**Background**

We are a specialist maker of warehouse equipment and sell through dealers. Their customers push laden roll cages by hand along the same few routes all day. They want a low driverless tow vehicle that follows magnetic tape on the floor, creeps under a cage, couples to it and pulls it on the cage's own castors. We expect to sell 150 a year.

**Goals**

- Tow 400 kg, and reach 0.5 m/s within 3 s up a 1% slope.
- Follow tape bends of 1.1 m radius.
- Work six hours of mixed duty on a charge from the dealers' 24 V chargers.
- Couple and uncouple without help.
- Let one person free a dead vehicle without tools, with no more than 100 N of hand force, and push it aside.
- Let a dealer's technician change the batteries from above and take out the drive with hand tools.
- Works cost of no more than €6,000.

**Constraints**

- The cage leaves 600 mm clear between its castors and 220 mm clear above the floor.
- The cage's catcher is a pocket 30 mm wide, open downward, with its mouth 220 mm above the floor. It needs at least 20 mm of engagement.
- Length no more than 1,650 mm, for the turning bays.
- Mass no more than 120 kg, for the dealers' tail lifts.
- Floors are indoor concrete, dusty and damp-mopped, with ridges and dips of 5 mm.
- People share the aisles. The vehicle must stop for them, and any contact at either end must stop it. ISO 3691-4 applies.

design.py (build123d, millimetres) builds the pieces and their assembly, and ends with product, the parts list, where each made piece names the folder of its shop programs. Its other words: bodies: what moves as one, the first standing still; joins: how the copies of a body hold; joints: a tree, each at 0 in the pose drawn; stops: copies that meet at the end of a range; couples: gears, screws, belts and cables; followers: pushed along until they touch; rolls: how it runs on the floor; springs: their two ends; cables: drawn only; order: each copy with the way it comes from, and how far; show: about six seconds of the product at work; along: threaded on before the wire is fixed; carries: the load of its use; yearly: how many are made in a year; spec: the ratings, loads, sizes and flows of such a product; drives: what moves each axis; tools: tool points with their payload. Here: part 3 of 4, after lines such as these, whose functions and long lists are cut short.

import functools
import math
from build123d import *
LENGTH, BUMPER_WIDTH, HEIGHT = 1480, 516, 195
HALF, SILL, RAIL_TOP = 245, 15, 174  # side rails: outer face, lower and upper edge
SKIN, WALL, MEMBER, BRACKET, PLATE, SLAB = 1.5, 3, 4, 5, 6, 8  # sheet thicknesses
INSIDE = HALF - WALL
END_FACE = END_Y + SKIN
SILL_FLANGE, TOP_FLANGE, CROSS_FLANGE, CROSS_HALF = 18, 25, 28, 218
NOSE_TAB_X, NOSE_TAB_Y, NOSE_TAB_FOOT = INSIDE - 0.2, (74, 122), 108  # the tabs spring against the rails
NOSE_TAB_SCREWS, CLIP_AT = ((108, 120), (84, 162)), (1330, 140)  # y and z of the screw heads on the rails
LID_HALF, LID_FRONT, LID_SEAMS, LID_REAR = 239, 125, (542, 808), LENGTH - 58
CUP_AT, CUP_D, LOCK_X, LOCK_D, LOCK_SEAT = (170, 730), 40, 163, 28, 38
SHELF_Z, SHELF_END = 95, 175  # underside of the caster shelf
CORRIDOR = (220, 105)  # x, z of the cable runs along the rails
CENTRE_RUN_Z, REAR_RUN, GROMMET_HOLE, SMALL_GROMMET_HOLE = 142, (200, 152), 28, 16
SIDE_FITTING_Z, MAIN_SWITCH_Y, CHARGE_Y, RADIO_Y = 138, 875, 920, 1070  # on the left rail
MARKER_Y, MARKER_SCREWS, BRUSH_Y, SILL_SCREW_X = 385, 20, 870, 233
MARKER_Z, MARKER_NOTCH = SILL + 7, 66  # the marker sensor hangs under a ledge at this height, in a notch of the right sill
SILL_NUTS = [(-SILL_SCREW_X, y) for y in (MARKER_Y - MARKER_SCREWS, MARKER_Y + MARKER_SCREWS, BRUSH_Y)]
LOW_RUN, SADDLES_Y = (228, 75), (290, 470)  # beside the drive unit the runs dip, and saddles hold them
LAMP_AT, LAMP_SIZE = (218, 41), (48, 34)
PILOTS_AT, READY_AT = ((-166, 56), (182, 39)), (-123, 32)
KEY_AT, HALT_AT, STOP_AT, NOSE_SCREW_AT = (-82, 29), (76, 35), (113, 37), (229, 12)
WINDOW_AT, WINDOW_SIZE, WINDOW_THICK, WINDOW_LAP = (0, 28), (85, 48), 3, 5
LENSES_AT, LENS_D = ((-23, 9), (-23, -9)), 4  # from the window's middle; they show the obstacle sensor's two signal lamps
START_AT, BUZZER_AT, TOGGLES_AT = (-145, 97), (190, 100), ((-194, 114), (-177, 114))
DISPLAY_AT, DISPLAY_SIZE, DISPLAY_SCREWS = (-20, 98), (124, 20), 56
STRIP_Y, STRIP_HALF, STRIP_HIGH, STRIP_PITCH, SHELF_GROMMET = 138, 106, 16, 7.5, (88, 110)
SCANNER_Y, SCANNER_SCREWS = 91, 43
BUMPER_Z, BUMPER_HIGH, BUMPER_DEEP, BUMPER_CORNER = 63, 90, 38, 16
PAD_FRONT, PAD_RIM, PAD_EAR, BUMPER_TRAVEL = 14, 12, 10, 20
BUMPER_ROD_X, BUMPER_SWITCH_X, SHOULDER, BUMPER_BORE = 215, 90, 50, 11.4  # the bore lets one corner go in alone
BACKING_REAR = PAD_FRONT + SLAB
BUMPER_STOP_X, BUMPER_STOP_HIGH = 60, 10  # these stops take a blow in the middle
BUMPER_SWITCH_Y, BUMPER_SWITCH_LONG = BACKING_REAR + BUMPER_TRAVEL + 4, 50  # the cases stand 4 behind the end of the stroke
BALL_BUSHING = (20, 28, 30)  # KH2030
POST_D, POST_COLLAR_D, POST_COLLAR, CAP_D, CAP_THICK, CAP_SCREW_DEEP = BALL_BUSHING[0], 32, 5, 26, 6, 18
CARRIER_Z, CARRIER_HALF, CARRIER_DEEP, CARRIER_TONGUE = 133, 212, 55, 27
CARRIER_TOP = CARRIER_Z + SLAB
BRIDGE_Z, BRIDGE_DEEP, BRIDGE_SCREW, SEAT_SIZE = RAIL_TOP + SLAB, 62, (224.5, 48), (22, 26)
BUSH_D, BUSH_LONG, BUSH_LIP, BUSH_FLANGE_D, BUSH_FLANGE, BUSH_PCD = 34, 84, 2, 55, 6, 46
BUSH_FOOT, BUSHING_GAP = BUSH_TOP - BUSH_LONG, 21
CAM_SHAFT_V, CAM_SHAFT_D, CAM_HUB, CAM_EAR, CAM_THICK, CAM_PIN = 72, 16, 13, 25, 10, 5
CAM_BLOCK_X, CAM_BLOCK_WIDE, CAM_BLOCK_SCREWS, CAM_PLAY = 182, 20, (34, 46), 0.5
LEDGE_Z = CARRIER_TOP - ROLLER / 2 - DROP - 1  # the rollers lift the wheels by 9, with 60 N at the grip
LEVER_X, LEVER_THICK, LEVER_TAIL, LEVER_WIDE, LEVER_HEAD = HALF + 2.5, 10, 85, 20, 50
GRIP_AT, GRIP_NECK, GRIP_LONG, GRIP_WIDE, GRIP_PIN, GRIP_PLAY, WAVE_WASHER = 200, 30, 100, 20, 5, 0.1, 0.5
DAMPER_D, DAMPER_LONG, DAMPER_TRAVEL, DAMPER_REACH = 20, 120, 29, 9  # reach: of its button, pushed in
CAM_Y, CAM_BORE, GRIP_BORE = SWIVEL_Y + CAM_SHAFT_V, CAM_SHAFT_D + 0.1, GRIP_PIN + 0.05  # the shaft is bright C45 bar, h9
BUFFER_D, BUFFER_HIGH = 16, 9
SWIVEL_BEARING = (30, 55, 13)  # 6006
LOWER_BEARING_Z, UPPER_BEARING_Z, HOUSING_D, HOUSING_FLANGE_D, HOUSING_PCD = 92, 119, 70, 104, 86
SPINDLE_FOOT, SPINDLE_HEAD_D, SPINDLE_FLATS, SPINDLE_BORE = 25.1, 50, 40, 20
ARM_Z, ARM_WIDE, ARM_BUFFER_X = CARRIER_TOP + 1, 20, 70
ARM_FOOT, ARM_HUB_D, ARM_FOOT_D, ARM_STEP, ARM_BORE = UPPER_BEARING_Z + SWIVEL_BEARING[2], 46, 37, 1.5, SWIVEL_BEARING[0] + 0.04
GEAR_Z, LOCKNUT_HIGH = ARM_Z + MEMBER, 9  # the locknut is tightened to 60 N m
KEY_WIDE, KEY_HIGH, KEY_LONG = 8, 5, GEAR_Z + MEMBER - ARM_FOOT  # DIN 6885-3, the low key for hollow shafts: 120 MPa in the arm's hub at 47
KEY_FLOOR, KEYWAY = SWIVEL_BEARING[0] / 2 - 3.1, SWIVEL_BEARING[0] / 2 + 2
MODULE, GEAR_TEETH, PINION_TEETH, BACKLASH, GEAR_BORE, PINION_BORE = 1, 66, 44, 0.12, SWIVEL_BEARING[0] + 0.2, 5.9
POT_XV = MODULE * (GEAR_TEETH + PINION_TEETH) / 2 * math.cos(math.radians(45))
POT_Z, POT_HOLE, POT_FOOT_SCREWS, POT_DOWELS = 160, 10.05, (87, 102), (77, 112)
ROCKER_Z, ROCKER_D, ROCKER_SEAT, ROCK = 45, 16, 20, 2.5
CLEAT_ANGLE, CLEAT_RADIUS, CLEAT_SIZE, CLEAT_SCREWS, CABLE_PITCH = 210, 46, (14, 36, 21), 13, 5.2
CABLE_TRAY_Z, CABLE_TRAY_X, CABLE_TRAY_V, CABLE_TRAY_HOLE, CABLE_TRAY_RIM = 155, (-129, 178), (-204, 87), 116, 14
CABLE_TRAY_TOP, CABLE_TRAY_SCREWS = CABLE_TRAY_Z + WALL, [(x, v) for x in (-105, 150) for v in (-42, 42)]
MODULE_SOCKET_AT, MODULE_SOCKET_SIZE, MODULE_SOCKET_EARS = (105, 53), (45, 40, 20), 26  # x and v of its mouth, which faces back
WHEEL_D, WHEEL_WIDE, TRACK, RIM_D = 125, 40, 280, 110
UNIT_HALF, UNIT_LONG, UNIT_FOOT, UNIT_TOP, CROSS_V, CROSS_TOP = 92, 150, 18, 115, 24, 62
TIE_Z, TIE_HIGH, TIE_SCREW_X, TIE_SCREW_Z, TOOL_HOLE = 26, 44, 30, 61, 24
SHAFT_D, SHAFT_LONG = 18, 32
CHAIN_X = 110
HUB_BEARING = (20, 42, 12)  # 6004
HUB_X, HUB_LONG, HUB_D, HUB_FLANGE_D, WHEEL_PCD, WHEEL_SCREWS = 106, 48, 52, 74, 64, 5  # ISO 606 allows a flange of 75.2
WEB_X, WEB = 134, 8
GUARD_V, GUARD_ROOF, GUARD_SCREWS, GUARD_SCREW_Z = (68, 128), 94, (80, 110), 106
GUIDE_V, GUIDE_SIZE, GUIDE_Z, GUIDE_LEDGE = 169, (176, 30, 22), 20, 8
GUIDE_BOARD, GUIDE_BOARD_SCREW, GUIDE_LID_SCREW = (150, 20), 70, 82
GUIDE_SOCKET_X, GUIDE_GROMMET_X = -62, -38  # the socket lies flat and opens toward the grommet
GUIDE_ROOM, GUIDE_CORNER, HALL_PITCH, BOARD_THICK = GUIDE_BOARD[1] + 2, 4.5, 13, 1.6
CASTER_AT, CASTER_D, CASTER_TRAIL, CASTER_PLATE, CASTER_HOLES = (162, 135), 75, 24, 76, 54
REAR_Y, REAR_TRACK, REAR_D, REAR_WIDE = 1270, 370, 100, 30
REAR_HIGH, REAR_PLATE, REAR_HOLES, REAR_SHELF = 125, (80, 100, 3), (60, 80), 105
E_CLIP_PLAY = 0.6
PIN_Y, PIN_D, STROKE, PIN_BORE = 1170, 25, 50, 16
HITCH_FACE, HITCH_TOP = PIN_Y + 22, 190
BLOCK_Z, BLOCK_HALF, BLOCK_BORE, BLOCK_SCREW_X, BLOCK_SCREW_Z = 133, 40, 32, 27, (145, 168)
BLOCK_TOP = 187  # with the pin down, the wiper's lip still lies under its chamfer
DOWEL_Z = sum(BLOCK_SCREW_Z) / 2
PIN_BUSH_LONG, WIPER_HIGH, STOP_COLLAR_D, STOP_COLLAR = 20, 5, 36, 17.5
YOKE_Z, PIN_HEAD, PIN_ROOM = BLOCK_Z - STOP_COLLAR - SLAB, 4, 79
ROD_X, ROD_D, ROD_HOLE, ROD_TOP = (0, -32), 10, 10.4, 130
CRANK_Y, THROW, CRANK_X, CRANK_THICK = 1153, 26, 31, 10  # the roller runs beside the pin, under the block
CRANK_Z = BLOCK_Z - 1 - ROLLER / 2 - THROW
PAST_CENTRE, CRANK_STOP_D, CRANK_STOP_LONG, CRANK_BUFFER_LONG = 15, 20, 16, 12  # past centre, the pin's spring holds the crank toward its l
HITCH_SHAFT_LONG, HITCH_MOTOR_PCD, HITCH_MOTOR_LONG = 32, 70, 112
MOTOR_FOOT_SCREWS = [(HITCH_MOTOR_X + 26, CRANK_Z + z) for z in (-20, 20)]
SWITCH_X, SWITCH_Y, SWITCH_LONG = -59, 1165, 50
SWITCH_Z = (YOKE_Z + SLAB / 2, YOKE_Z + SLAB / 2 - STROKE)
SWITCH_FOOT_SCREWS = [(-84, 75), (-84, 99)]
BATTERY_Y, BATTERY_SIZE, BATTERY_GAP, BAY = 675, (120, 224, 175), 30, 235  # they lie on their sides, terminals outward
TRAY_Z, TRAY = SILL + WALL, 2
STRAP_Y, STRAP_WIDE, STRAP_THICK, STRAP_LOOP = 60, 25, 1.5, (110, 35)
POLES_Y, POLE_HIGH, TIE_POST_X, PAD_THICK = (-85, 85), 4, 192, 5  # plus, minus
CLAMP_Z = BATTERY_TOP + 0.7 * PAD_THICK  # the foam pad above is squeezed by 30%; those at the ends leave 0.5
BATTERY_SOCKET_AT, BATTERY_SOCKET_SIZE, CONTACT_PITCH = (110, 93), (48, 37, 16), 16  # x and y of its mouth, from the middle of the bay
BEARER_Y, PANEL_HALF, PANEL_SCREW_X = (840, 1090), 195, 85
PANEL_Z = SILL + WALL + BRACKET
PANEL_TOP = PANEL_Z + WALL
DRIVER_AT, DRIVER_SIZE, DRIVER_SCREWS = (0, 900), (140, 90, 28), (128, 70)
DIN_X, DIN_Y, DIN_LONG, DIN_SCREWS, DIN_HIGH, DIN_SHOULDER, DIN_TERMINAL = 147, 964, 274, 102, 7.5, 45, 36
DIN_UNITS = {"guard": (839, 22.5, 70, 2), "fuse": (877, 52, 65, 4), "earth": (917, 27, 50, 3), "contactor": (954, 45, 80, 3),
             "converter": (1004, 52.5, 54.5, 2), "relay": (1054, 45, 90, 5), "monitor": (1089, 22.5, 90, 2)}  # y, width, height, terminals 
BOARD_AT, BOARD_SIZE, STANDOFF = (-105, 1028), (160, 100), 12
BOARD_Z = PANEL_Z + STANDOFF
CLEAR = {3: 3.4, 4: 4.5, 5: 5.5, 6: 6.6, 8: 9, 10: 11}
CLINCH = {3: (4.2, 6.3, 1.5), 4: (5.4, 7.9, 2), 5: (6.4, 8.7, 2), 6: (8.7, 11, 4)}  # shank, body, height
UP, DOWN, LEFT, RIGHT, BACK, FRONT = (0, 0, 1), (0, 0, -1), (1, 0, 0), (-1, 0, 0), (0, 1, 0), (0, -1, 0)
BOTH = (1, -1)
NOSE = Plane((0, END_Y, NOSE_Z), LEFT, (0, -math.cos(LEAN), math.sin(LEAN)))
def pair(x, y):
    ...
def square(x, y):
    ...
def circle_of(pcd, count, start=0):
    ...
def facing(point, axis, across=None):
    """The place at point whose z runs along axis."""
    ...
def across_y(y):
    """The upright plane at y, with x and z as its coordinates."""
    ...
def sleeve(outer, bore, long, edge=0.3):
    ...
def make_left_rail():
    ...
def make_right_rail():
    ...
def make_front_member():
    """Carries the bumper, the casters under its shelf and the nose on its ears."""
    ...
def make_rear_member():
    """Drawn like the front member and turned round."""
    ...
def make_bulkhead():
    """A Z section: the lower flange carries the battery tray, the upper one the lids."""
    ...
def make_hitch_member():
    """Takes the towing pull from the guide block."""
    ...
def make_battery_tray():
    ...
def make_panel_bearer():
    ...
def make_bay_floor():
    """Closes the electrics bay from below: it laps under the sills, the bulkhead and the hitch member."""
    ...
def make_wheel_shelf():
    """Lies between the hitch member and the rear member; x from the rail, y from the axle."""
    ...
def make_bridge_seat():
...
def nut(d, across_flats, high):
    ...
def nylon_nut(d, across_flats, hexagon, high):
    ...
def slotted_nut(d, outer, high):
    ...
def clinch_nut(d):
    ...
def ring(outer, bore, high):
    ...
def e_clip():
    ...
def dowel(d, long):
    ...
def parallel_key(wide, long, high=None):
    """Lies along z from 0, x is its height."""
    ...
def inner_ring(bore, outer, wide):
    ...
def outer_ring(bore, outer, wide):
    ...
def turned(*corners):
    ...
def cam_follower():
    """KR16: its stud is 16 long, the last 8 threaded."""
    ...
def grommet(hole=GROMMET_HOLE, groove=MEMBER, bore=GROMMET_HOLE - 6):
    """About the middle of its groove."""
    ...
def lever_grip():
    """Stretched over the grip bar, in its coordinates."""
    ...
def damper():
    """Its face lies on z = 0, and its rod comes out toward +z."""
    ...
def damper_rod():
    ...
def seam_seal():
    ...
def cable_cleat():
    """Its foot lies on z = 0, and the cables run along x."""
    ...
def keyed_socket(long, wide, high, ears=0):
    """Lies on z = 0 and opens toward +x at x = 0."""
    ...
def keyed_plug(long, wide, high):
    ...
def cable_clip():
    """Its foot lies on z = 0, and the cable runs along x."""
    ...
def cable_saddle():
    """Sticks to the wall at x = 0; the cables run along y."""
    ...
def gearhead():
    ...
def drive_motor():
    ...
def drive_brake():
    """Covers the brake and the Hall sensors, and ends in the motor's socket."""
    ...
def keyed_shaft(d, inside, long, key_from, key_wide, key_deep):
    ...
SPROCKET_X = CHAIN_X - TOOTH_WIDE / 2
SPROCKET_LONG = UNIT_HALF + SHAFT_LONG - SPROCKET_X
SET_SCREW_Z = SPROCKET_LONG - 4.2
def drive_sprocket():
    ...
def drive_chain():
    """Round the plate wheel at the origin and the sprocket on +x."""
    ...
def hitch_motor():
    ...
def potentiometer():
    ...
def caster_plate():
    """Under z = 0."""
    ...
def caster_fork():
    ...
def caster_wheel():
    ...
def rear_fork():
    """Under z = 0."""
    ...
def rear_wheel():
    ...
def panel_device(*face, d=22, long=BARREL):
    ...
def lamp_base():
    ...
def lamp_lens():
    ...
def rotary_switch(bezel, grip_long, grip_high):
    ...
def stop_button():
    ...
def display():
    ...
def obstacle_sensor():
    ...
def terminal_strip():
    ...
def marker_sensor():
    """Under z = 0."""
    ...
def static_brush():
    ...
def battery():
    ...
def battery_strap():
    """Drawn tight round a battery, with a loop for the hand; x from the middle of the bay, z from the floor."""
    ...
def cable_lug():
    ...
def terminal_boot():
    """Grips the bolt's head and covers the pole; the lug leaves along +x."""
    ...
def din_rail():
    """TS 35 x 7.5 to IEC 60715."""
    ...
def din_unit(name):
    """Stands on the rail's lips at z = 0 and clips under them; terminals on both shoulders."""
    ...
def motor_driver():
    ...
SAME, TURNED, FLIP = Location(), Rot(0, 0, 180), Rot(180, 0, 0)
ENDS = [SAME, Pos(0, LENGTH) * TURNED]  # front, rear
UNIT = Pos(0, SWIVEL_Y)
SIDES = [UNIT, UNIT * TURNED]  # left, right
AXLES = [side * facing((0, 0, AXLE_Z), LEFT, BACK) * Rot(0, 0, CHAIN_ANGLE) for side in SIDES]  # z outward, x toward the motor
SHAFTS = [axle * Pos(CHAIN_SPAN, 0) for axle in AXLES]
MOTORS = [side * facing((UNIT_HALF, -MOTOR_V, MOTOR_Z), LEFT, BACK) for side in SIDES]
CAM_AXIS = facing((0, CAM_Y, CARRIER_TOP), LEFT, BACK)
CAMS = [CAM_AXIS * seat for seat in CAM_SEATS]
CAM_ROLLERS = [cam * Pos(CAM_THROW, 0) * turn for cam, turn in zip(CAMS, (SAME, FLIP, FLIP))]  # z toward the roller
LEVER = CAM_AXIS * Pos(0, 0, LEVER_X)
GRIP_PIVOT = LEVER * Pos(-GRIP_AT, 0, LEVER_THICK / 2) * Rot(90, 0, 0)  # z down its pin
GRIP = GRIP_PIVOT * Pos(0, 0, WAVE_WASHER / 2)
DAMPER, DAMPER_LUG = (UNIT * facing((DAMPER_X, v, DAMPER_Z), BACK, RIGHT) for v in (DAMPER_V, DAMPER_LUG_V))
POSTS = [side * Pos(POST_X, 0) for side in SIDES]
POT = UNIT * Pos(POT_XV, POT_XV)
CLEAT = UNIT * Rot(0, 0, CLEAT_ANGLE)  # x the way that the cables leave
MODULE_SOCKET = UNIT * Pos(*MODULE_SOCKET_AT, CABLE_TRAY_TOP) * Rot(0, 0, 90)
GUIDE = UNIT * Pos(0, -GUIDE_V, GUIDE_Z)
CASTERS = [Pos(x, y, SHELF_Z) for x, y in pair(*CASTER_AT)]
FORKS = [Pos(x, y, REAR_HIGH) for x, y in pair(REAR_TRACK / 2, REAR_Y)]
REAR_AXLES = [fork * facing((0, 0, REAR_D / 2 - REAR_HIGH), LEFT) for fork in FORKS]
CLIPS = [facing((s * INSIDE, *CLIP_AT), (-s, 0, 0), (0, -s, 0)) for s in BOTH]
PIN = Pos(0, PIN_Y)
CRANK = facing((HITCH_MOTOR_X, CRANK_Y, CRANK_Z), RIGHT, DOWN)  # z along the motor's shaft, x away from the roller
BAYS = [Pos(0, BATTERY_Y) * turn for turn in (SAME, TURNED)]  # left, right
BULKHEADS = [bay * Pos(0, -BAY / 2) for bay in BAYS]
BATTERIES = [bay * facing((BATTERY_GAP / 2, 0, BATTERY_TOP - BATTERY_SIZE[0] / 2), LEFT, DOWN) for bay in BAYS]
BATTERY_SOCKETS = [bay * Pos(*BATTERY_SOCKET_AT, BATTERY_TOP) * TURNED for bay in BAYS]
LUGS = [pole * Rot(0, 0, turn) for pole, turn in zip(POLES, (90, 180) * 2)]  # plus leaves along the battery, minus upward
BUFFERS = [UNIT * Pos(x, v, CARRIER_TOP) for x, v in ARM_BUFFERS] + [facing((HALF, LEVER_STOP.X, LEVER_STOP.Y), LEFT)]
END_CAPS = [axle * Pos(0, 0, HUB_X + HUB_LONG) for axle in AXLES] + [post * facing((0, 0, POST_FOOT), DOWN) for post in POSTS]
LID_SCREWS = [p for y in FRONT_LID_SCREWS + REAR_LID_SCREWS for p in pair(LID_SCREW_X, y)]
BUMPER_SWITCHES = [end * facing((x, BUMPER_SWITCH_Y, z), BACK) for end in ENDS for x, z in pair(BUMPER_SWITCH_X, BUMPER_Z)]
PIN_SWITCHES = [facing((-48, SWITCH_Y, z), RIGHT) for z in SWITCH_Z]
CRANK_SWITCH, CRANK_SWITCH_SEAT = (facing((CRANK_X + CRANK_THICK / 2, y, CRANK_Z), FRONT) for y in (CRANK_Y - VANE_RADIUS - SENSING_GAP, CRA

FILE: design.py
def on_nose(at, out=0):
    return NOSE.location * Pos(*at, out)


def on_ledge(at, out=0):
    return Pos(*at, RAIL_TOP + out)


def on_side(y, out=0):
    return facing((HALF + out, y, SIDE_FITTING_Z), LEFT, BACK)


if __name__ == "__main__":
    bulkhead, bearer, wheel_shelf, bridge_seat, cam_ledge, lid_tab = make_bulkhead(), make_panel_bearer(), make_wheel_shelf(), make_bridge_seat(), make_cam_ledge(), make_lid_tab()
    pad, backing, bumper_bush, bumper_spring = make_bumper_pad(), make_bumper_backing(), make_bumper_bush(), make_bumper_spring()
    post, post_bush, wheel_spring, cam_block, cam, rocker_bush = make_guide_post(), make_post_bush(), make_wheel_spring(), make_cam_block(), make_release_cam(), make_rocker_bush()
    unit_side, cross_plate, unit_tie, axle, hub, hub_spacer, end_cap = make_unit_side(), make_unit_cross_plate(), make_unit_tie(), make_drive_axle(), make_hub(), make_hub_spacer(), make_end_cap()
    plate_wheel, rim, drive_tyre, pan, hood, guard, chain, sprocket = make_plate_wheel(), make_drive_rim(), make_drive_tyre(), make_chain_pan(), make_chain_hood(), make_chain_guard(), drive_chain(), drive_sprocket()
    bushing_spacer, crank_stop, hitch_rod, tie_post, battery_pad, deck_lock = make_bushing_spacer(), make_crank_stop(), make_hitch_rod(), make_tie_post(), make_battery_pad(), make_deck_lock()
    proximity = turned((0, 0), (12, 0, 0.5), (12, SWITCH_LONG, 0.5), (0, SWITCH_LONG))
    safety_switch = turned((6.1, 0), (12, 0, 0.5), (12, BUMPER_SWITCH_LONG, 0.5), (0, BUMPER_SWITCH_LONG), (0, 36), (6.1, 36))
    plunger = turned((0, BACKING_REAR - BUMPER_SWITCH_Y), (6, BACKING_REAR - BUMPER_SWITCH_Y, 1), (6, 10), (0, 10))
    bumper_stop = turned(*shank(6, 8), (20, 0), (20, BUMPER_STOP_HIGH, 1), (0, BUMPER_STOP_HIGH))
    pilot = panel_device((16, 0), (16, 3, 1), (11, 3), (7, 6), (0, 6), d=8, long=16)
    hub_rings = [a * Pos(0, 0, z) for a in AXLES for z in (HUB_X, HUB_X + HUB_LONG - HUB_BEARING[2])]
    swivel_rings = [UNIT * Pos(0, 0, z) for z in (LOWER_BEARING_Z, UPPER_BEARING_Z)]
    lower_bushing = BUSH_FOOT + BUSH_LIP
    crank_back = HITCH_SHAFT_LONG - CRANK_THICK
    hitch_rear = HITCH_FACE + MEMBER
    assembly = Compound(children=[
        # Frame
        SAME * make_right_rail(),  # Right rail-1
        SAME * make_left_rail(),  # Left rail-1
        ENDS[0] * make_front_member(),  # Front member-1
        ENDS[1] * make_rear_member(),  # Rear member-1
        *[place * bulkhead for place in BULKHEADS],  # Bulkhead
        Pos(0, HITCH_FACE) * make_hitch_member(),  # Hitch member-1
        Pos(0, BATTERY_Y, TRAY_Z) * make_battery_tray(),  # Battery tray-1
        *[Pos(0, y, SILL + WALL) * bearer for y in BEARER_Y],  # Panel bearer
        Pos(0, 0, SILL - SKIN) * make_bay_floor(),  # Bay floor-1
        Pos(INSIDE, REAR_Y, REAR_HIGH) * wheel_shelf,  # Wheel shelf-1
        Pos(-INSIDE, REAR_Y, REAR_HIGH + SLAB) * Rot(0, 180, 0) * wheel_shelf,  # Wheel shelf-2
        *[UNIT * Pos(x, v, RAIL_TOP) * bridge_seat for x, v in square(*(2 * v for v in BRIDGE_SCREW))],  # Bridge seat
        *[Pos(0, CAM_Y + 9) * turn * Pos(INSIDE, 0, LEDGE_Z) * cam_ledge for turn in (SAME, TURNED)],  # Cam ledge
        *[Pos(0, y) * (SAME if x > 0 else TURNED) * Pos(HALF - TOP_FLANGE, 0, HEIGHT - SKIN) * lid_tab for x, y in LID_SCREWS],  # Lid tab
        *[Pos(x, y, HEIGHT - SKIN - WALL) * FLIP * clinch_nut(5) for x, y in LID_SCREWS],  # Lid nut
        Pos(-SILL_SCREW_X, MARKER_Y, MARKER_Z) * make_marker_ledge(),  # Marker ledge-1
        *[Pos(x, y, z + WALL) * clinch_nut(4) for (x, y), z in zip(SILL_NUTS, (MARKER_Z, MARKER_Z, SILL))],  # Sill nut
        # Covers
        SAME * make_front_lid(),  # Front lid-1
        SAME * make_battery_lid(),  # Battery lid-1
        SAME * make_rear_lid(),  # Rear lid-1
        *[Pos(0, y, RAIL_TOP) * seam_seal() for y in LID_SEAMS],  # Seam seal
        *[Pos(x, y, HEIGHT) * button_screw(5, 8) for x, y in LID_SCREWS],  # Lid screw
        *[Pos(x, y, CLAMP_Z + PLATE) * deck_lock for x, y in pair(LOCK_X, BATTERY_Y)],  # Deck lock
        *[Pos(x, y, CLAMP_Z + PLATE + LOCK_SEAT) * cap_screw(6, 45) for x, y in pair(LOCK_X, BATTERY_Y)],  # Deck lock screw
        *[Pos(x, y, HEIGHT) * panel_device((CUP_D, 0), (CUP_D, 1.5, 1), (28, 1.5, 1), (26, -14), (0, -14), d=32, long=16) for x, y in pair(*CUP_AT)],  # Finger cup
        *[Pos(x, y, HEIGHT - SKIN) * FLIP * slotted_nut(32, 41, 6) for x, y in pair(*CUP_AT)],  # Cup nut
        # Nose
        SAME * make_nose_panel(),  # Nose panel-1
        on_nose(WINDOW_AT) * make_sensor_window(),  # Sensor window-1
        *[on_nose(WINDOW_AT, WINDOW_THICK) * Pos(*at) * panel_device((LENS_D + 2, 0), (LENS_D + 2, 1.2, 0.8), (0, 1.2), d=LENS_D, long=WINDOW_THICK + 2) for at in LENSES_AT],  # Window lens
        *[on_nose(at) * button_screw(4, 6) for at in pair(*NOSE_SCREW_AT)],  # Ear screw

        *[facing((s * HALF, *at), (s, 0, 0)) * button_screw(5, 8) for s in BOTH for at in NOSE_TAB_SCREWS],  # Nose screw
        *[facing((s * (NOSE_TAB_X - SKIN), *at), (-s, 0, 0)) * clinch_nut(5) for s in BOTH for at in NOSE_TAB_SCREWS],  # Nose nut
        *[on_nose(at) * lamp_base() for at in pair(*LAMP_AT)],  # Lamp base
        *[on_nose(at, 7) * lamp_lens() for at in pair(*LAMP_AT)],  # Lamp lens
        *[on_nose(at) * pilot for at in PILOTS_AT],  # Pilot lamp
        on_nose(READY_AT) * panel_device((10, 0), (10, 2, 0.5), (6, 2), (4, 4), (0, 4), d=8, long=16),  # Ready lamp-1
        *[on_nose(at, -SKIN) * FLIP * nut(8, 11, 3) for at in (*PILOTS_AT, READY_AT)],  # Pilot nut
        on_nose(KEY_AT) * rotary_switch(29, 18, 9),  # Key switch-1
        on_nose(HALT_AT) * panel_device((29, 0), (29, 6, 1), (23, 6), (23, 12, 1.5), (0, 12)),  # Halt button-1
        on_nose(STOP_AT) * stop_button(),  # Stop button-1
        on_ledge(START_AT) * panel_device((42, 0), (42, 3, 1), (36, 3), (36, 7, 2), (0, 7), long=26),  # Start button-1
        on_ledge(BUZZER_AT) * panel_device((44, 0), (44, 9, 2), (16, 9), (14, 6), (0, 6), long=26),  # Buzzer-1
        *[on_nose(at, -SKIN) * FLIP * slotted_nut(22, 29, 5) for at in (*pair(*LAMP_AT), KEY_AT, HALT_AT, STOP_AT)],  # Ring nut
        *[on_ledge(at, -SKIN) * FLIP * slotted_nut(22, 29, 5) for at in (START_AT, BUZZER_AT)],  # Ring nut
        *[on_ledge(at) * turned((0, -16), (12, -16), (12, -SKIN), (6, -SKIN), (6, 6), (3, 6), (4, 15, 0.8), (0, 15)) for at in TOGGLES_AT],  # Mode switch
        *[on_ledge(at) * nut(6, 10, 3) for at in TOGGLES_AT],  # Mode switch nut
        on_ledge(DISPLAY_AT) * display(),  # Display-1
        *[on_ledge(DISPLAY_AT, 2) * Pos(*at) * button_screw(3, 6) for at in pair(DISPLAY_SCREWS, 0)],  # Display screw
        *[on_ledge(DISPLAY_AT, -SKIN) * Pos(*at) * FLIP * clinch_nut(3) for at in pair(DISPLAY_SCREWS, 0)],  # Display nut
        Pos(0, SCANNER_Y, SHELF_Z + MEMBER) * obstacle_sensor(),  # Obstacle sensor-1
        Pos(0, STRIP_Y, SHELF_Z + MEMBER) * terminal_strip(),  # Terminal strip-1
        *[Pos(x, y, SHELF_Z + MEMBER + 3) * button_screw(4, 8) for x, y in pair(SCANNER_SCREWS, SCANNER_Y) + pair(STRIP_HALF - 6, STRIP_Y)],  # Shelf screw
        # Bumpers
        *[end * Pos(0, 0, BUMPER_Z) * pad for end in ENDS],  # Bumper pad
        *[end * facing((0, PAD_FRONT, BUMPER_Z), BACK, LEFT) * backing for end in ENDS],  # Bumper backing
        *[end * facing((x, END_FACE, z), BACK) * bumper_bush for end in ENDS for x, z in pair(BUMPER_ROD_X, BUMPER_Z)],  # Bumper bush
        *[end * facing((x, END_FACE + web, z), BACK) * nut(18, 24, 6) for end, web in zip(ENDS, (MEMBER, WALL)) for x, z in pair(BUMPER_ROD_X, BUMPER_Z)],  # Bush nut
        *[end * facing((x, BACKING_REAR, z), BACK) * bumper_spring for end in ENDS for x, z in pair(BUMPER_ROD_X, BUMPER_Z)],  # Bumper spring
        *[end * facing((x, BACKING_REAR, z), BACK) * shoulder_screw() for end in ENDS for x, z in pair(BUMPER_ROD_X, BUMPER_Z)],  # Bumper rod
        *[end * facing((x, END_FACE, z), FRONT) * bumper_stop for end in ENDS for x, z in pair(BUMPER_STOP_X, BUMPER_Z)],  # Bumper stop
        *[place * safety_switch for place in BUMPER_SWITCHES],  # Bumper switch
        *[place * plunger for place in BUMPER_SWITCHES],  # Switch plunger
        *[end * facing((x, END_FACE, z), FRONT) * nut(12, 18, 6) for end in ENDS for x, z in pair(BUMPER_SWITCH_X, BUMPER_Z)],  # Switch nut
        *[end * facing((x, END_FACE + web, z), BACK) * nut(12, 18, 6) for end, web in zip(ENDS, (MEMBER, WALL)) for x, z in pair(BUMPER_SWITCH_X, BUMPER_Z)],  # Switch nut
        # Suspension and release
        UNIT * Pos(0, 0, BRIDGE_Z) * make_bridge(),  # Bridge-1
        *[UNIT * Pos(x, v, BRIDGE_Z + SLAB) * sunk_screw(8, 16) for x, v in square(*(2 * v for v in BRIDGE_SCREW))],  # Bridge screw
        *[place * facing((0, 0, BRIDGE_Z), DOWN) * post for place in POSTS],  # Guide post
        *[place * Pos(0, 0, BRIDGE_Z + SLAB) * sunk_screw(8, 20) for place in POSTS],  # Post screw
        *[place * Pos(0, 0, CARRIER_TOP) * wheel_spring for place in POSTS],  # Wheel spring
        UNIT * Pos(0, 0, CARRIER_Z) * make_carrier(),  # Carrier-1
        *[place * post_bush for place in POSTS],  # Post bush
        *[place * Pos(0, 0, lower_bushing + z) * sleeve(BALL_BUSHING[1], POST_D, BALL_BUSHING[2]) for place in POSTS for z in (0, BALL_BUSHING[2] + BUSHING_GAP)],  # Ball bushing
        *[place * Pos(0, 0, lower_bushing + BALL_BUSHING[2]) * bushing_spacer for place in POSTS],  # Bushing spacer
        *[place * Pos(x, v, CARRIER_Z - BUSH_FLANGE) * FLIP * cap_screw(5, 12) for place in POSTS for x, v in circle_of(BUSH_PCD, 4, 45)],  # Post bush screw
        *[CAM_AXIS * Pos(0, 0, s * CAM_BLOCK_X) * cam_block for s in BOTH],  # Cam block
        *[UNIT * Pos(s * CAM_BLOCK_X, v, CARRIER_TOP + CAM_HUB) * button_screw(5, 20) for s in BOTH for v in CAM_BLOCK_SCREWS],  # Cam block screw
        CAM_AXIS * make_cam_shaft(),  # Cam shaft-1
        LEVER * make_release_lever(),  # Release lever-1
        GRIP * make_grip_bar(),  # Grip bar-1
        GRIP * lever_grip(),  # Lever grip-1
        GRIP * Pos(0, 0, -GRIP_WIDE / 2 - WAVE_WASHER) * ring(10, 5.3, WAVE_WASHER),  # Grip washer-1
        GRIP_PIVOT * Pos(0, 0, -LEVER_HEAD / 2) * dowel(GRIP_PIN, LEVER_HEAD),  # Grip pin-1
        DAMPER_LUG * make_damper_lug(),  # Damper lug-1
        DAMPER * damper(),  # Damper-1
        DAMPER * damper_rod(),  # Damper rod-1
        *[DAMPER_LUG * place * nut(DAMPER_D, 24, 6) for place in (FLIP, Pos(0, 0, PLATE))],  # Damper nut
        *[place * cam for place in CAMS],  # Release cam
        *[place * facing((0, -CAM_HUB, 0), BACK) * sleeve(CAM_PIN, 3.4, 2 * CAM_HUB) for place in CAMS],  # Cam pin
        *[place * Pos(0, 0, CAM_THICK / 2) * cam_follower() for place in CAM_ROLLERS],  # Cam roller
        *[place * Pos(0, 0, -CAM_THICK / 2) * FLIP * nut(6, 10, 5.2) for place in CAM_ROLLERS],  # Cam roller nut
        *[place * sleeve(BUFFER_D, 6.2, BUFFER_HIGH) for place in BUFFERS],  # Buffer
        *[place * Pos(0, 0, BUFFER_HIGH) * button_screw(6, 16) for place in BUFFERS],  # Buffer screw
        BUFFERS[2] * Pos(0, 0, -WALL) * FLIP * clinch_nut(6),  # Buffer nut-1
        # Swivel
        UNIT * make_bearing_housing(),  # Bearing housing-1
        *[UNIT * Pos(x, v, CARRIER_TOP) * sunk_screw(8, 16) for x, v in circle_of(HOUSING_PCD, 4, 45)],  # Housing screw
        *[place * outer_ring(*SWIVEL_BEARING) for place in swivel_rings],  # Swivel bearing outer
        *[place * inner_ring(*SWIVEL_BEARING) for place in swivel_rings],  # Swivel bearing inner
        UNIT * make_spindle(),  # Spindle-1
        swivel_rings[0] * Pos(0, 0, SWIVEL_BEARING[2]) * make_lower_spindle_spacer(),  # Lower spindle spacer-1
        UNIT * Pos(KEY_FLOOR, 0, ARM_FOOT) * parallel_key(KEY_WIDE, KEY_LONG, KEY_HIGH),  # Spindle key-1
        UNIT * Pos(0, 0, ARM_Z) * make_stop_arm(),  # Stop arm-1
        UNIT * Pos(0, 0, GEAR_Z) * make_swivel_gear(),  # Swivel gear-1
        UNIT * Pos(0, 0, GEAR_Z + MEMBER) * slotted_nut(30, 45, LOCKNUT_HIGH),  # Spindle locknut-1
        POT * Pos(0, 0, CARRIER_TOP) * make_pot_bracket(),  # Pot bracket-1
        *[UNIT * Pos(x, POT_XV, CARRIER_TOP + TRAY) * button_screw(4, 8) for x in POT_FOOT_SCREWS],  # Pot bracket screw
        *[UNIT * Pos(x, POT_XV, CARRIER_Z) * dowel(3, 10) for x in POT_DOWELS],  # Pot dowel
        POT * Pos(0, 0, POT_Z) * potentiometer(),  # Potentiometer-1
        POT * Pos(0, 0, POT_Z - TRAY) * FLIP * nut(10, 16, 5),  # Pot nut-1
        POT * Pos(0, 0, POT_Z) * turned((0, GEAR_Z - POT_Z - 1), (6, GEAR_Z - POT_Z - 1, 0.5), (6, 7.9), (0, 7.9)),  # Pot shaft-1
        POT * Pos(0, 0, GEAR_Z) * Rot(0, 0, 225 + 180 / PINION_TEETH + (45 % (360 / GEAR_TEETH)) * GEAR_TEETH / PINION_TEETH) * make_pot_pinion(),  # Pot pinion-1
        *[side * facing((0, SPINDLE_FLATS / 2, ROCKER_Z), BACK) * rocker_bush for side in SIDES],  # Rocker bush
        UNIT * facing((0, CROSS_V + PLATE, ROCKER_Z), FRONT) * make_rocker_pin(),  # Rocker pin-1
        UNIT * facing((0, -CROSS_V - PLATE - E_CLIP_PLAY, ROCKER_Z), FRONT, DOWN) * e_clip(),  # E-clip-1
        CLEAT * Pos(CLEAT_RADIUS, 0, GEAR_Z) * cable_cleat(),  # Cable cleat-1
        *[CLEAT * Pos(CLEAT_RADIUS, s * CLEAT_SCREWS, GEAR_Z + CLEAT_SIZE[2]) * sunk_screw(4, 25) for s in BOTH],  # Cleat screw
        UNIT * Pos(0, 0, CABLE_TRAY_Z) * make_cable_tray(),  # Cable tray-1
        *[UNIT * Pos(x, v, CARRIER_TOP) * ring(10, 3.2, CABLE_TRAY_Z - CARRIER_TOP) for x, v in CABLE_TRAY_SCREWS],  # Tray spacer
        *[UNIT * Pos(x, v, CABLE_TRAY_TOP) * sunk_screw(3, 25) for x, v in CABLE_TRAY_SCREWS],  # Tray screw
        MODULE_SOCKET * keyed_socket(*MODULE_SOCKET_SIZE, MODULE_SOCKET_EARS),  # Module socket-1
        MODULE_SOCKET * keyed_plug(*MODULE_SOCKET_SIZE),  # Module plug-1
        *[UNIT * Pos(x, v, CABLE_TRAY_TOP + 2) * button_screw(4, 8) for x, v in MODULE_SOCKET_SCREWS],  # Socket screw
        *[UNIT * Pos(x, v, CABLE_TRAY_Z) * FLIP * clinch_nut(4) for x, v in MODULE_SOCKET_SCREWS],  # Socket nut
        # Drive unit
        *[side * facing((UNIT_HALF, 0, 0), LEFT, BACK) * unit_side for side in SIDES],  # Unit side
        *[side * across_y(-CROSS_V).location * cross_plate for side in SIDES],  # Unit cross plate
        *[side * across_y(PLATE - UNIT_LONG).location * unit_tie for side in SIDES],  # Unit tie
        UNIT * Pos(0, 0, UNIT_FOOT) * make_unit_floor(),  # Unit floor-1
        *[side * Pos(UNIT_HALF + PLATE, 0) * pan for side in SIDES],  # Chain pan
        *[side * Pos(UNIT_HALF + PLATE, 0) * hood for side in SIDES],  # Chain hood
        *[place * axle for place in AXLES],  # Drive axle
        *[place * Pos(0, 0, UNIT_HALF) * FLIP * nut(16, 24, 14.8) for place in AXLES],  # Axle nut
        *[place * inner_ring(*HUB_BEARING) for place in hub_rings],  # Hub bearing inner
        *[place * outer_ring(*HUB_BEARING) for place in hub_rings],  # Hub bearing outer
        *[place * Pos(0, 0, HUB_X + HUB_BEARING[2]) * hub_spacer for place in AXLES],  # Hub spacer
        *[place * end_cap for place in END_CAPS],  # End cap
        *[place * Pos(0, 0, CAP_THICK) * sunk_screw(8, 20) for place in END_CAPS],  # End screw
        *[place * hub for place in AXLES],  # Hub
        *[place * Pos(0, 0, SPROCKET_X) * plate_wheel for place in AXLES],  # Plate wheel
        *[place * Pos(x, y, SPROCKET_X) * FLIP * button_screw(6, 12) for place in AXLES for x, y in circle_of(WHEEL_PCD, WHEEL_SCREWS)],  # Plate wheel screw
        *[place * Pos(0, 0, TRACK / 2) * rim for place in AXLES],  # Drive rim
        *[place * Pos(0, 0, TRACK / 2) * drive_tyre for place in AXLES],  # Drive tyre
        *[place * Pos(x, y, WEB_X + WEB) * cap_screw(6, 20) for place in AXLES for x, y in circle_of(WHEEL_PCD, WHEEL_SCREWS)],  # Wheel screw
        *[place * gearhead() for place in MOTORS],  # Gearhead
        *[place * drive_motor() for place in MOTORS],  # Drive motor
        *[place * drive_brake() for place in MOTORS],  # Drive brake
        *[place * Pos(x, y, PLATE) * button_screw(6, 16) for place in MOTORS for x, y in MOTOR_SCREWS],  # Motor screw
        *[place * Pos(0, 0, UNIT_HALF) * keyed_shaft(SHAFT_D, 29.9, SHAFT_LONG, SHAFT_LONG - SPROCKET_LONG, 6, 3.5) for place in SHAFTS],  # Gearhead shaft
        *[place * Pos(SHAFT_D / 2 - 3.5, 0, SPROCKET_X) * parallel_key(6, 16) for place in SHAFTS],  # Sprocket key
        *[place * Pos(0, 0, SPROCKET_X) * sprocket for place in SHAFTS],  # Sprocket
        *[place * facing((SHAFT_D / 2 + 2.5 + 5, 0, SPROCKET_X + SET_SCREW_Z), LEFT) * set_screw(5, 5) for place in SHAFTS],  # Sprocket screw
        *[place * Pos(0, 0, CHAIN_X) * chain for place in AXLES],  # Chain
        *[side * Pos(UNIT_HALF + PLATE, 0) * guard for side in SIDES],  # Chain guard
        *[side * facing((UNIT_HALF + PLATE + SKIN, -v, GUARD_SCREW_Z), LEFT) * button_screw(4, 6) for side in SIDES for v in GUARD_SCREWS],  # Guard screw
        GUIDE * make_guide_housing(),  # Guide housing-1
        GUIDE * Pos(0, 0, GUIDE_LEDGE) * make_guide_board(),  # Guide board-1
        *[GUIDE * Pos(x, y, GUIDE_LEDGE + BOARD_THICK) * button_screw(3, 8) for x, y in pair(GUIDE_BOARD_SCREW, 0)],  # Guide board screw
        UNIT * Pos(0, -UNIT_LONG) * make_guide_bracket(),  # Guide bracket-1
        GUIDE * Pos(GUIDE_GROMMET_X, 0, GUIDE_SIZE[2] + WALL / 2) * grommet(SMALL_GROMMET_HOLE, WALL, 4),  # Guide grommet-1
        *[GUIDE * Pos(x, y, GUIDE_SIZE[2] + WALL) * button_screw(4, 12) for x, y in pair(GUIDE_LID_SCREW, 0)],  # Guide housing screw
        *[UNIT * facing((x, -UNIT_LONG - WALL, z), FRONT) * button_screw(5, 8) for x, z in pair(TIE_SCREW_X, TIE_SCREW_Z)],  # Guide bracket screw
        # Casters and rear wheels
        *[place * caster_plate() for place in CASTERS],  # Caster plate
        *[place * caster_fork() for place in CASTERS],  # Caster fork
        *[place * facing((0, CASTER_TRAIL, CASTER_D / 2 - SHELF_Z), LEFT) * caster_wheel() for place in CASTERS],  # Caster wheel
        *[place * Pos(x, y, -4) * FLIP * button_screw(8, 20) for place in CASTERS for x, y in square(CASTER_HOLES, CASTER_HOLES)],  # Caster screw
        *[place * Pos(x, y, MEMBER) * nylon_nut(8, 13, 6.8, 9.2) for place in CASTERS for x, y in square(CASTER_HOLES, CASTER_HOLES)],  # Caster nut
        *[place * rear_fork() for place in FORKS],  # Rear fork
        *[place * rear_wheel() for place in REAR_AXLES],  # Rear wheel
        *[place * Pos(x, y, -REAR_PLATE[2]) * FLIP * button_screw(8, 12) for place in FORKS for x, y in square(*REAR_HOLES)],  # Fork screw
        # Hitch
        PIN * make_guide_block(),  # Guide block-1
        PIN * Pos(0, 0, BLOCK_TOP - WIPER_HIGH - PIN_BUSH_LONG) * make_pin_bush(),  # Pin bush-1
        PIN * Pos(0, 0, BLOCK_Z) * make_pin_stop_bush(),  # Pin stop bush-1
        PIN * Pos(0, 0, BLOCK_TOP - WIPER_HIGH) * turned((26, 0), (BLOCK_BORE, 0, 0.5), (BLOCK_BORE, WIPER_HIGH), (28, WIPER_HIGH), (26, 7.5), (PIN_D - 0.4, 7.5), (26, 4)),  # Wiper ring-1
        *[facing((x, hitch_rear, z), BACK) * cap_screw(10, 20) for z in BLOCK_SCREW_Z for x, _ in pair(BLOCK_SCREW_X, 0)],  # Block screw
        *[facing((x, hitch_rear, z), FRONT) * dowel(6, 16) for x, z in pair(BLOCK_SCREW_X, DOWEL_Z)],  # Block dowel
        PIN * make_hitch_pin(),  # Hitch pin-1
        PIN * Pos(0, 0, YOKE_Z) * make_yoke(),  # Yoke-1
        *[PIN * Pos(x, 0, SILL + MEMBER) * hitch_rod for x in ROD_X],  # Hitch rod
        *[PIN * Pos(x, 0, SILL) * FLIP * button_screw(5, 16) for x in ROD_X],  # Hitch rod screw
        PIN * Pos(0, 0, SILL + MEMBER) * make_pin_spring(),  # Pin spring-1
        Pos(0, HITCH_FACE, CRANK_Z) * make_hitch_motor_bracket(),  # Hitch motor bracket-1
        CRANK * hitch_motor(),  # Hitch motor-1
        *[CRANK * Pos(x, y, MEMBER) * button_screw(4, 12) for x, y in HITCH_MOTOR_SCREWS[2:]],  # Hitch motor screw
        *[CRANK * Pos(x, y, MEMBER) * crank_stop for x, y in HITCH_MOTOR_SCREWS[:2]],  # Crank stop
        *[CRANK * Pos(x, y, MEMBER + CRANK_STOP_LONG) * sleeve(CRANK_STOP_D, CLEAR[4], CRANK_BUFFER_LONG) for x, y in HITCH_MOTOR_SCREWS[:2]],  # Crank buffer
        *[CRANK * Pos(x, y, MEMBER + CRANK_STOP_LONG + CRANK_BUFFER_LONG) * cap_screw(4, 40) for x, y in HITCH_MOTOR_SCREWS[:2]],  # Crank stop screw
        CRANK * keyed_shaft(10, 24.9, HITCH_SHAFT_LONG, crank_back, 3, 1.8),  # Hitch motor shaft-1
        CRANK * Pos(3.2, 0, crank_back) * parallel_key(3, CRANK_THICK),  # Crank key-1
        CRANK * Pos(0, 0, crank_back) * TURNED * make_crank(),  # Crank-1
        CRANK * facing((6.2 + 6, 0, crank_back + CRANK_THICK / 2), LEFT) * set_screw(4, 6),  # Crank screw-1
        CRANK * Pos(-THROW, 0, HITCH_SHAFT_LONG) * cam_follower(),  # Crank roller-1
        CRANK * Pos(-THROW, 0, crank_back) * FLIP * nut(6, 10, 5.2),  # Roller nut-1
        Pos(0, HITCH_FACE) * make_switch_bracket(),  # Switch bracket-1
        *[place * proximity for place in PIN_SWITCHES],  # Pin switch
        *[facing((x, SWITCH_Y, z), way) * nut(12, 18, 6) for z in SWITCH_Z for x, way in ((SWITCH_X, LEFT), (SWITCH_X - WALL, RIGHT))],  # Switch nut
        CRANK_SWITCH * proximity,  # Crank switch-1
        *[CRANK_SWITCH_SEAT * place * nut(12, 18, 6) for place in (FLIP, Pos(0, 0, MEMBER))],  # Switch nut
        *[facing((x, hitch_rear, z), BACK) * button_screw(6, 12) for x, z in MOTOR_FOOT_SCREWS + SWITCH_FOOT_SCREWS],  # Bracket screw
        *[facing((x, HITCH_FACE - foot, z), FRONT) * clinch_nut(6) for foot, screws in ((MEMBER, MOTOR_FOOT_SCREWS), (WALL, SWITCH_FOOT_SCREWS)) for x, z in screws],  # Bracket nut
        # Batteries
        *[place * battery() for place in BATTERIES],  # Battery
        *[place * cable_lug() for place in LUGS],  # Cable lug
        *[place * Pos(0, 0, 1.5) * hex_bolt(6, 10, 10, 4) for place in LUGS],  # Terminal screw
        *[place * terminal_boot() for place in LUGS],  # Terminal boot
        *[bay * Pos(0, s * STRAP_Y) * battery_strap() for bay in BAYS for s in BOTH],  # Battery strap
        *[place * keyed_socket(*BATTERY_SOCKET_SIZE) for place in BATTERY_SOCKETS],  # Battery socket
        *[place * keyed_plug(*BATTERY_SOCKET_SIZE) for place in BATTERY_SOCKETS],  # Battery plug
        *[Pos(x, y, TRAY_Z + TRAY) * tie_post for x, y in pair(TIE_POST_X, BATTERY_Y)],  # Tie post
        *[Pos(x, y, TRAY_Z) * FLIP * button_screw(6, 12) for x, y in pair(TIE_POST_X, BATTERY_Y)],  # Tie post screw
        *[place * facing((0, 0, 60), BACK, LEFT) * battery_pad for place in BULKHEADS],  # Battery pad
        Pos(0, BATTERY_Y, CLAMP_Z - PAD_THICK) * battery_pad,  # Battery pad-3
        Pos(0, BATTERY_Y, CLAMP_Z) * make_clamp_bar(),  # Clamp bar-1
        *[Pos(x, y, CLAMP_Z + PLATE) * cap_screw(6, 16) for x, y in pair(TIE_POST_X, BATTERY_Y)],  # Clamp screw
        # Electrics
        Pos(0, 0, PANEL_Z) * make_electrics_plate(),  # Electrics plate-1
        *[Pos(x, y, PANEL_TOP) * button_screw(5, 8) for x, y in PANEL_HOLES],  # Plate screw
        *[Pos(x, y, PANEL_Z) * FLIP * clinch_nut(4) for x, y in DRIVER_HOLES + DIN_HOLES],  # Plate nut
        Pos(*DRIVER_AT, PANEL_TOP) * motor_driver(),  # Motor driver-1
        *[Pos(x, y, PANEL_TOP + 3) * button_screw(4, 10) for x, y in DRIVER_HOLES],  # Driver screw
        Pos(DIN_X, DIN_Y, PANEL_TOP) * din_rail(),  # Mounting rail-1
        *[Pos(x, y, PANEL_TOP + 1) * button_screw(4, 8) for x, y in DIN_HOLES],  # Rail screw
        Pos(DIN_X, DIN_UNITS["fuse"][0], PANEL_TOP + DIN_HIGH) * din_unit("fuse"),  # Fuse holder-1
        Pos(DIN_X, DIN_UNITS["earth"][0], PANEL_TOP + DIN_HIGH) * din_unit("earth"),  # Return terminal-1
        Pos(DIN_X, DIN_UNITS["contactor"][0], PANEL_TOP + DIN_HIGH) * din_unit("contactor"),  # Contactor-1
        Pos(DIN_X, DIN_UNITS["converter"][0], PANEL_TOP + DIN_HIGH) * din_unit("converter"),  # Converter-1
        Pos(DIN_X, DIN_UNITS["relay"][0], PANEL_TOP + DIN_HIGH) * din_unit("relay"),  # Safety relay-1
        Pos(DIN_X, DIN_UNITS["monitor"][0], PANEL_TOP + DIN_HIGH) * din_unit("monitor"),  # Speed monitor-1

        Pos(DIN_X, DIN_UNITS["guard"][0], PANEL_TOP + DIN_HIGH) * din_unit("guard"),  # Battery guard-1
        *[Pos(x, y, PANEL_Z) * ring(CLINCH[3][0], 3, STANDOFF) for x, y in BOARD_HOLES],  # Standoff
        Pos(*BOARD_AT, BOARD_Z) * make_control_board(),  # Control board-1
        *[Pos(x, y, BOARD_Z + BOARD_THICK) * button_screw(3, 8) for x, y in BOARD_HOLES],  # Board screw
        on_side(MAIN_SWITCH_Y) * rotary_switch(36, 30, 8),  # Main switch-1
        on_side(CHARGE_Y) * panel_device((32, 0), (32, 4), (28, 4), (28, 5), (32, 5), (32, 10, 1.5), (0, 10)),  # Charge socket-1
        on_side(RADIO_Y) * panel_device((46, 0), (46, 11, 4), (0, 11)),  # Radio-1
        *[on_side(y, -WALL) * FLIP * slotted_nut(22, 29, 5) for y in (MAIN_SWITCH_Y, CHARGE_Y, RADIO_Y)],  # Ring nut
        Pos(-SILL_SCREW_X, MARKER_Y, MARKER_Z) * marker_sensor(),  # Marker sensor-1
        *[Pos(x, y, MARKER_Z - 9) * FLIP * sunk_screw(4, 16) for x, y in SILL_NUTS[:2]],  # Marker screw
        Pos(*SILL_NUTS[2], SILL) * FLIP * static_brush(),  # Static brush-1
        *[place * facing((x, -WALL / 2, z), BACK) * grommet() for place in BULKHEADS for x, z in (*pair(*CORRIDOR), (0, CENTRE_RUN_Z))],  # Grommet
        *[facing((x, HITCH_FACE + MEMBER / 2, z), BACK) * grommet() for x, z in pair(*REAR_RUN)],  # Grommet
        *[Pos(x, y, SHELF_Z + MEMBER / 2) * grommet() for x, y in pair(*SHELF_GROMMET)],  # Grommet
        *[place * cable_clip() for place in CLIPS],  # Cable clip
        *[place * Pos(0, 0, -WALL) * FLIP * button_screw(5, 12) for place in CLIPS],  # Clip screw
        *[place * Pos(0, 0, 2) * nut(5, 8, 4.7) for place in CLIPS],  # Clip nut
        *[Pos(0, y) * turn * Pos(INSIDE, 0, LOW_RUN[1]) * cable_saddle() for turn in (SAME, TURNED) for y in SADDLES_Y],  # Cable saddle
    ])


# ---- The product
def some(name, last, first=1):
    return [f"{name}-{k}" for k in range(first, last + 1)]


def made(name, material, finish):
    return name, {"folder": name.lower().replace(" ", "_"), "material": material, "finish": finish}


def bought(what, finish, grams=None, *threads, material=None):
    entry = {"bought": what, "finish": finish, "grams": grams, "threads": list(threads), "material": material}
    return {key: value for key, value in entry.items() if value}


def thread(male, d, pitch, start, end):
    start, end = ([0, 0, v] if isinstance(v, (int, float)) else list(v) for v in (start, end))
    return {"male": male, "d": d, "pitch": pitch, "from": start, "to": end}


WHITE, ZINC, BLACK, BRONZE = "white paint", "zinc steel", "blackened steel", "bronze"
S235, DC01, C45, FREE, AL = "mild steel S235", "steel DC01", "steel C45", "free-cutting steel 11SMnPb30", "aluminium 6061-T6"
MADE = {
    (S235, WHITE): ["Right rail", "Left rail", "Front member", "Rear member", "Bulkhead", "Hitch member", "Battery tray", "Panel bearer", "Wheel shelf", "Bridge seat", "Lid tab", "Marker ledge"],
    ("structural steel S355", WHITE): ["Cam ledge"],
    (DC01, WHITE): ["Front lid", "Battery lid", "Rear lid", "Nose panel", "Bay floor"],
    (S235, "dark grey paint"): ["Unit side", "Unit cross plate", "Unit tie", "Unit floor", "Chain pan", "Chain hood"],
    (DC01, "yellow paint"): ["Chain guard"],
    (S235, ZINC): ["Bumper backing", "Bridge", "Carrier", "Damper lug", "Release lever", "Grip bar", "Pot bracket", "Yoke", "Hitch motor bracket", "Switch bracket", "Clamp bar"],
    (S235, BLACK): ["Bearing housing", "Post bush", "Hub", "Drive rim", "Guide block"],
    (C45, BLACK): ["Spindle", "Rocker pin", "Drive axle", "Plate wheel", "Release cam", "Crank", "Swivel gear", "Stop arm"],
    (C45, ZINC): ["Cam shaft"],
    (FREE, BLACK): ["Lower spindle spacer", "Hub spacer", "Bushing spacer", "End cap", "Hitch rod", "Crank stop", "Tie post"],
    ("case-hardening steel 16MnCr5", "steel"): ["Guide post"],
    ("alloy steel 42CrMo4", "chrome"): ["Hitch pin"],
    ("phosphor bronze", BRONZE): ["Cam block", "Rocker bush", "Pin bush", "Pin stop bush"],
    ("spring steel", BLACK): ["Wheel spring", "Bumper spring", "Pin spring"],
    (AL, "black anodised aluminium"): ["Deck lock"],
    ("aluminium 5052-H32", "aluminium"): ["Electrics plate", "Guide bracket", "Cable tray"],
    ("acetal (POM)", "black plastic"): ["Bumper bush", "Guide housing", "Pot pinion"],
    ("acrylic", "#26222c plastic"): ["Sensor window"],
    ("foam", "#4a3b68 plastic"): ["Bumper pad"],
    ("TPU", "#c9792e plastic"): ["Drive tyre"],
    ("foam", "black rubber"): ["Battery pad"],
    ("FR4", "green"): ["Control board", "Guide board"],
}
# Screws in metal and plain nuts go in with medium threadlocker; the terminal screws go in dry
STANDARD = {
    "ISO7380 M3x6": ["Display screw"], "ISO7380 M3x8": ["Guide board screw", "Board screw"], "ISO7380 M4x6": ["Guard screw", "Ear screw"],
    "ISO7380 M4x8": ["Shelf screw", "Pot bracket screw", "Rail screw", "Socket screw"], "ISO7380 M4x10": ["Driver screw"], "ISO7380 M4x12": ["Guide housing screw", "Hitch motor screw"],
    "ISO7380 M5x8": ["Lid screw", "Nose screw", "Guide bracket screw", "Plate screw"], "ISO7380 M5x12": ["Clip screw"], "ISO7380 M5x16": ["Hitch rod screw"], "ISO7380 M5x20": ["Cam block screw"],
    "ISO7380 M6x12": ["Plate wheel screw", "Tie post screw", "Bracket screw"], "ISO7380 M6x16": ["Motor screw", "Buffer screw"], "ISO7380 M8x12": ["Fork screw"], "ISO7380 M8x20": ["Caster screw"],
    "ISO4762 M4x40": ["Crank stop screw"], "ISO4762 M5x12": ["Post bush screw"], "DIN137 M5": ["Grip washer"],
    "ISO4762 M6x16": ["Clamp screw"], "ISO4762 M6x20": ["Wheel screw"], "ISO4762 M6x45": ["Deck lock screw"], "ISO4762 M10x20": ["Block screw"], "ISO4017 M6x10": ["Terminal screw"],
    "ISO10642 M3x25": ["Tray screw"], "ISO10642 M4x16": ["Marker screw"], "ISO10642 M4x25": ["Cleat screw"], "ISO10642 M8x16": ["Housing screw", "Bridge screw"], "ISO10642 M8x20": ["Post screw", "End screw"],
    "ISO4026 M4x6": ["Crank screw"], "ISO4026 M5x5": ["Sprocket screw"], "ISO2338 3x10": ["Pot dowel"], "ISO2338 5x50": ["Grip pin"], "ISO2338 6x16": ["Block dowel"],
    "ISO4035 M6x0.75": ["Mode switch nut"], "ISO4035 M10x0.75": ["Pot nut"], "ISO4035 M12x1": ["Switch nut"], "ISO4032 M16x1.5": ["Axle nut"],
    "ISO4032 M5": ["Clip nut"], "ISO4032 M6": ["Roller nut", "Cam roller nut"], "ISO7040 M8": ["Caster nut"],
    "CLINCH M3": ["Display nut"], "CLINCH M4": ["Plate nut", "Sill nut", "Socket nut"], "CLINCH M5": ["Nose nut", "Lid nut"], "CLINCH M6": ["Bracket nut", "Buffer nut"], "STANDOFF M3x12": ["Standoff"],
    "DIN6799 12": ["E-clip"], "BEARING 6004": ["Hub bearing inner", "Hub bearing outer"],
}
GEARMOTOR = "brushless motor 24 V 100 W with spur gearbox 20:1, Hall sensors, spring-applied brake"
HITCH_GEARMOTOR = "DC motor 24 V 15 W with gearbox 100:1"
CASTER = "swivel castor 75 mm, polyurethane, 95 high, 100 kg"
FIXED_CASTER = "fixed castor 100 x 30, polyurethane, ball bearings, 125 high, 150 kg"
SAFETY_SWITCH = "safety switch M12 with overtravel plunger, 24 V 2 A, two positive-opening NC contacts, trips at 2 mm of 24"
FOLLOWER = bought("cam follower KR16, needle roller, stud M6", "steel", 19, thread(True, 6, 1, -8, -16))
SPEED_CONTROL = "hydraulic speed control M20 x 1.5, stroke 30, 1500 N, set to 30 mm/s, spring return"
LAMP = "LED marker lamp 24 V 1 W, amber, 48 x 34"
ANGLE_POT = "potentiometer 5 kOhm, 340 degrees, knurled 6 mm shaft"
SWIVEL_BALLS = "deep-groove ball bearing 6006-2RS, 30 x 55 x 13"
M22, M8_FINE, M12_FINE = thread(True, 22, 1, 0, -20), thread(True, 8, 0.75, 0, -12), thread(True, 12, 1, 0, SWITCH_LONG)
PROXIMITY = bought("inductive proximity switch M12, 24 V, 4 mm, normally open", "nickel", 30, M12_FINE)
UNITS = {
    "Gearhead": bought(GEARMOTOR, "aluminium", 1100, *[thread(False, 6, 1, (x, y, 0), (x, y, -14)) for x, y in MOTOR_SCREWS]),
    "Drive motor": bought(GEARMOTOR, "black paint", 1400), "Drive brake": bought(GEARMOTOR, "grey paint", 500), "Gearhead shaft": bought(GEARMOTOR, "steel", 120),
    "Sprocket": bought("sprocket 06B-1, 16 teeth, bore 18 with keyway", BLACK, 110, thread(False, 5, 0.8, (16, 0, SET_SCREW_Z), (11.8, 0, SET_SCREW_Z)), material="steel"),
    "Chain": bought("roller chain 06B-1, 42 links", BLACK, 165, material="steel"),
    "Sprocket key": bought("parallel key DIN 6885 B 6 x 6 x 16", "steel", 5), "Crank key": bought("parallel key DIN 6885 B 3 x 3 x 10", "steel", 1),
    "Spindle key": bought("low parallel key DIN 6885-3 B 8 x 5 x 18", "steel", 6), "Cam pin": bought("spring pin ISO 8752 5 x 26", BLACK, 2, material="spring steel"),
    "Damper": bought(SPEED_CONTROL, BLACK, 200, thread(True, DAMPER_D, 1.5, 0, -DAMPER_LONG)), "Damper rod": bought(SPEED_CONTROL, "steel", 20),
    "Damper nut": bought("lock nut M20 x 1.5", BLACK, 9, thread(False, DAMPER_D, 1.5, 0, 6)),
    "Swivel bearing inner": bought(SWIVEL_BALLS, "steel", 40), "Swivel bearing outer": bought(SWIVEL_BALLS, "steel", 80),
    "Spindle locknut": bought("self-locking locknut KMK6, M30 x 1.5", "steel", 60, thread(False, 30, 1.5, 0, LOCKNUT_HIGH)),
    "Potentiometer": bought(ANGLE_POT, "blue plastic", 20, thread(True, 10, 0.75, 0, -8)), "Pot shaft": bought(ANGLE_POT, "steel", 5),
    "Buffer": bought("stop buffer 16 x 9, bore 6.2, polyurethane on a steel core", "black plastic", 7),
    "Ball bushing": bought("linear ball bushing KH2030-PP, 20 x 28 x 30, sealed", "steel", 33), "Cam roller": FOLLOWER,
    "Lever grip": bought("rubber grip for 20 x 6 flat bar, 100 long", "red rubber", 20, material="rubber"),
    "Cable cleat": bought("split cable cleat for three cables of 4 to 6 mm", "black plastic", 10, material="PA6"), "Tray spacer": bought("spacer sleeve 10 x 3.2 x 14", ZINC, 8, material="steel"),
    "Module socket": bought("keyed latching socket, 6 ways of 13 A and 24 of 5 A, with cable clamp", "black plastic", 50),
    "Module plug": bought("keyed latching plug, 6 ways of 13 A and 24 of 5 A, with cable clamp", "grey plastic", 45),
    "Bumper stop": bought("stop buffer 20 x 10, hard polyurethane, stud M6", "black plastic", 10, thread(True, 6, 1, 0, -8)),
    "Bumper rod": bought("shoulder screw ISO 7379 10 x 50, M8", BLACK, 45, thread(True, 8, 1.25, 0, -13)),
    "Bush nut": bought("lock nut M18 x 1.5", ZINC, 11, thread(False, 18, 1.5, 0, 6)),
    "Caster plate": bought(CASTER, ZINC, 220), "Caster fork": bought(CASTER, ZINC, 180), "Caster wheel": bought(CASTER, "#c9792e plastic", 150),
    "Rear fork": bought(FIXED_CASTER, ZINC, 380), "Rear wheel": bought(FIXED_CASTER, "#c9792e plastic", 330),
    "Hitch motor": bought(HITCH_GEARMOTOR, "grey paint", 950, *[thread(False, 4, 0.7, (x, y, 0), (x, y, -10)) for x, y in HITCH_MOTOR_SCREWS]),
    "Hitch motor shaft": bought(HITCH_GEARMOTOR, "steel", 30),
    "Crank roller": FOLLOWER, "Crank buffer": bought("stop buffer 20 x 12, bore 4.5, polyurethane on a steel core", "black plastic", 8),
    "Wiper ring": bought("wiper ring 25 x 32 x 5, NBR", "black rubber", 4, material="rubber NBR"),
    "Bumper switch": bought(SAFETY_SWITCH, "nickel", 30, thread(True, 12, 1, 0, BUMPER_SWITCH_LONG)), "Switch plunger": bought(SAFETY_SWITCH, "steel", 5),
    "Pin switch": PROXIMITY, "Crank switch": PROXIMITY,
    "Marker sensor": bought("magnetic floor marker sensor 24 V", "#c9a98a plastic", 30),
    "Static brush": bought("carbon-fibre earthing brush, stud M4", "black plastic", 5, thread(True, 4, 0.7, 0, -6)),
    "Obstacle sensor": bought("self-testing scanning infrared obstacle sensor 24 V 3 W, 3 m, four fields chosen by two inputs, slow output, two self-resetting stop contacts", "black plastic", 250),
    "Window lens": bought("light pipe 4 mm with a domed head", "#d8c0c8 plastic", 0.1, material="PC"),
    "Lamp base": bought(LAMP, "black plastic", 25, M22), "Lamp lens": bought(LAMP, "#f0603a plastic", 8),
    "Pilot lamp": bought("LED pilot lamp 24 V 20 mA, 8 mm", "#38403c plastic", 5, M8_FINE), "Ready lamp": bought("LED pilot lamp 24 V 20 mA, 8 mm, narrow bezel", "chrome", 4, M8_FINE),
    "Pilot nut": bought("panel nut M8 x 0.75", "nickel", 1, thread(False, 8, 0.75, 0, 3)),
    "Key switch": bought("key switch 22 mm, two contacts 24 V 2 A", "chrome", 45, M22), "Halt button": bought("push button 22 mm, 24 V 2 A, red", "#e0483a plastic", 25, M22),
    "Stop button": bought("emergency stop button 22 mm, 40 mm mushroom, two NC contacts 24 V 3 A", "#e8503c plastic", 50, M22),
    "Start button": bought("flat push button 22 mm, two contacts 24 V 2 A, 36 mm cap", "#e0603e plastic", 30, M22), "Buzzer": bought("panel buzzer 24 V 0.5 W", "#d9c8ac plastic", 30, M22),
    "Ring nut": bought("ring nut M22 x 1", "black plastic", 3, thread(False, 22, 1, 0, 5)),
    "Mode switch": bought("toggle switch 24 V 3 A", "dark grey plastic", 5, thread(True, 6, 0.75, -SKIN, 6)),
    "Display": bought("route display with four keys, 24 V 1 W, RS-485", "light grey plastic", 40),
    "Terminal strip": bought("double-deck terminal strip, 25 ways, 10 A", "grey plastic", 140),
    "Finger cup": bought("flush finger pull 40 mm, M32", "#38403c plastic", 8, thread(True, 32, 1.5, 0, -15)), "Cup nut": bought("lock nut M32 x 1.5", "black plastic", 4, thread(False, 32, 1.5, 0, 6)),
    "Battery": bought("sealed gel battery 12 V 40 Ah, 224 x 120 x 175", "#3c4048 plastic", 13000, *[thread(False, 6, 1, (0, y, BATTERY_SIZE[2]), (0, y, BATTERY_SIZE[2] - 10)) for y in POLES_Y]),
    "Cable lug": bought("crimp ring lug 6 mm2, M6", "copper", 4, material="copper"), "Terminal boot": bought("insulating boot for an M6 terminal bolt", "black rubber", 3, material="rubber"),
    "Battery strap": bought("battery lifting strap with hand loop, 25 mm webbing", "blue plastic", 25, material="fabric"),
    "Battery socket": bought("keyed two-pole battery socket 50 A, on an adhesive pad", "red plastic", 35), "Battery plug": bought("keyed two-pole battery plug 50 A", "red plastic", 30),
    "Motor driver": bought("dual brushless motor driver 24 V, 2 x 15 A, with inrush limiter, two-channel safe torque off, Hall signal outputs and separately fed brake outputs", "#25282c plastic", 450),
    "Mounting rail": bought("top-hat rail TS 35 x 7.5, 274 long", ZINC, 90, material="steel"),
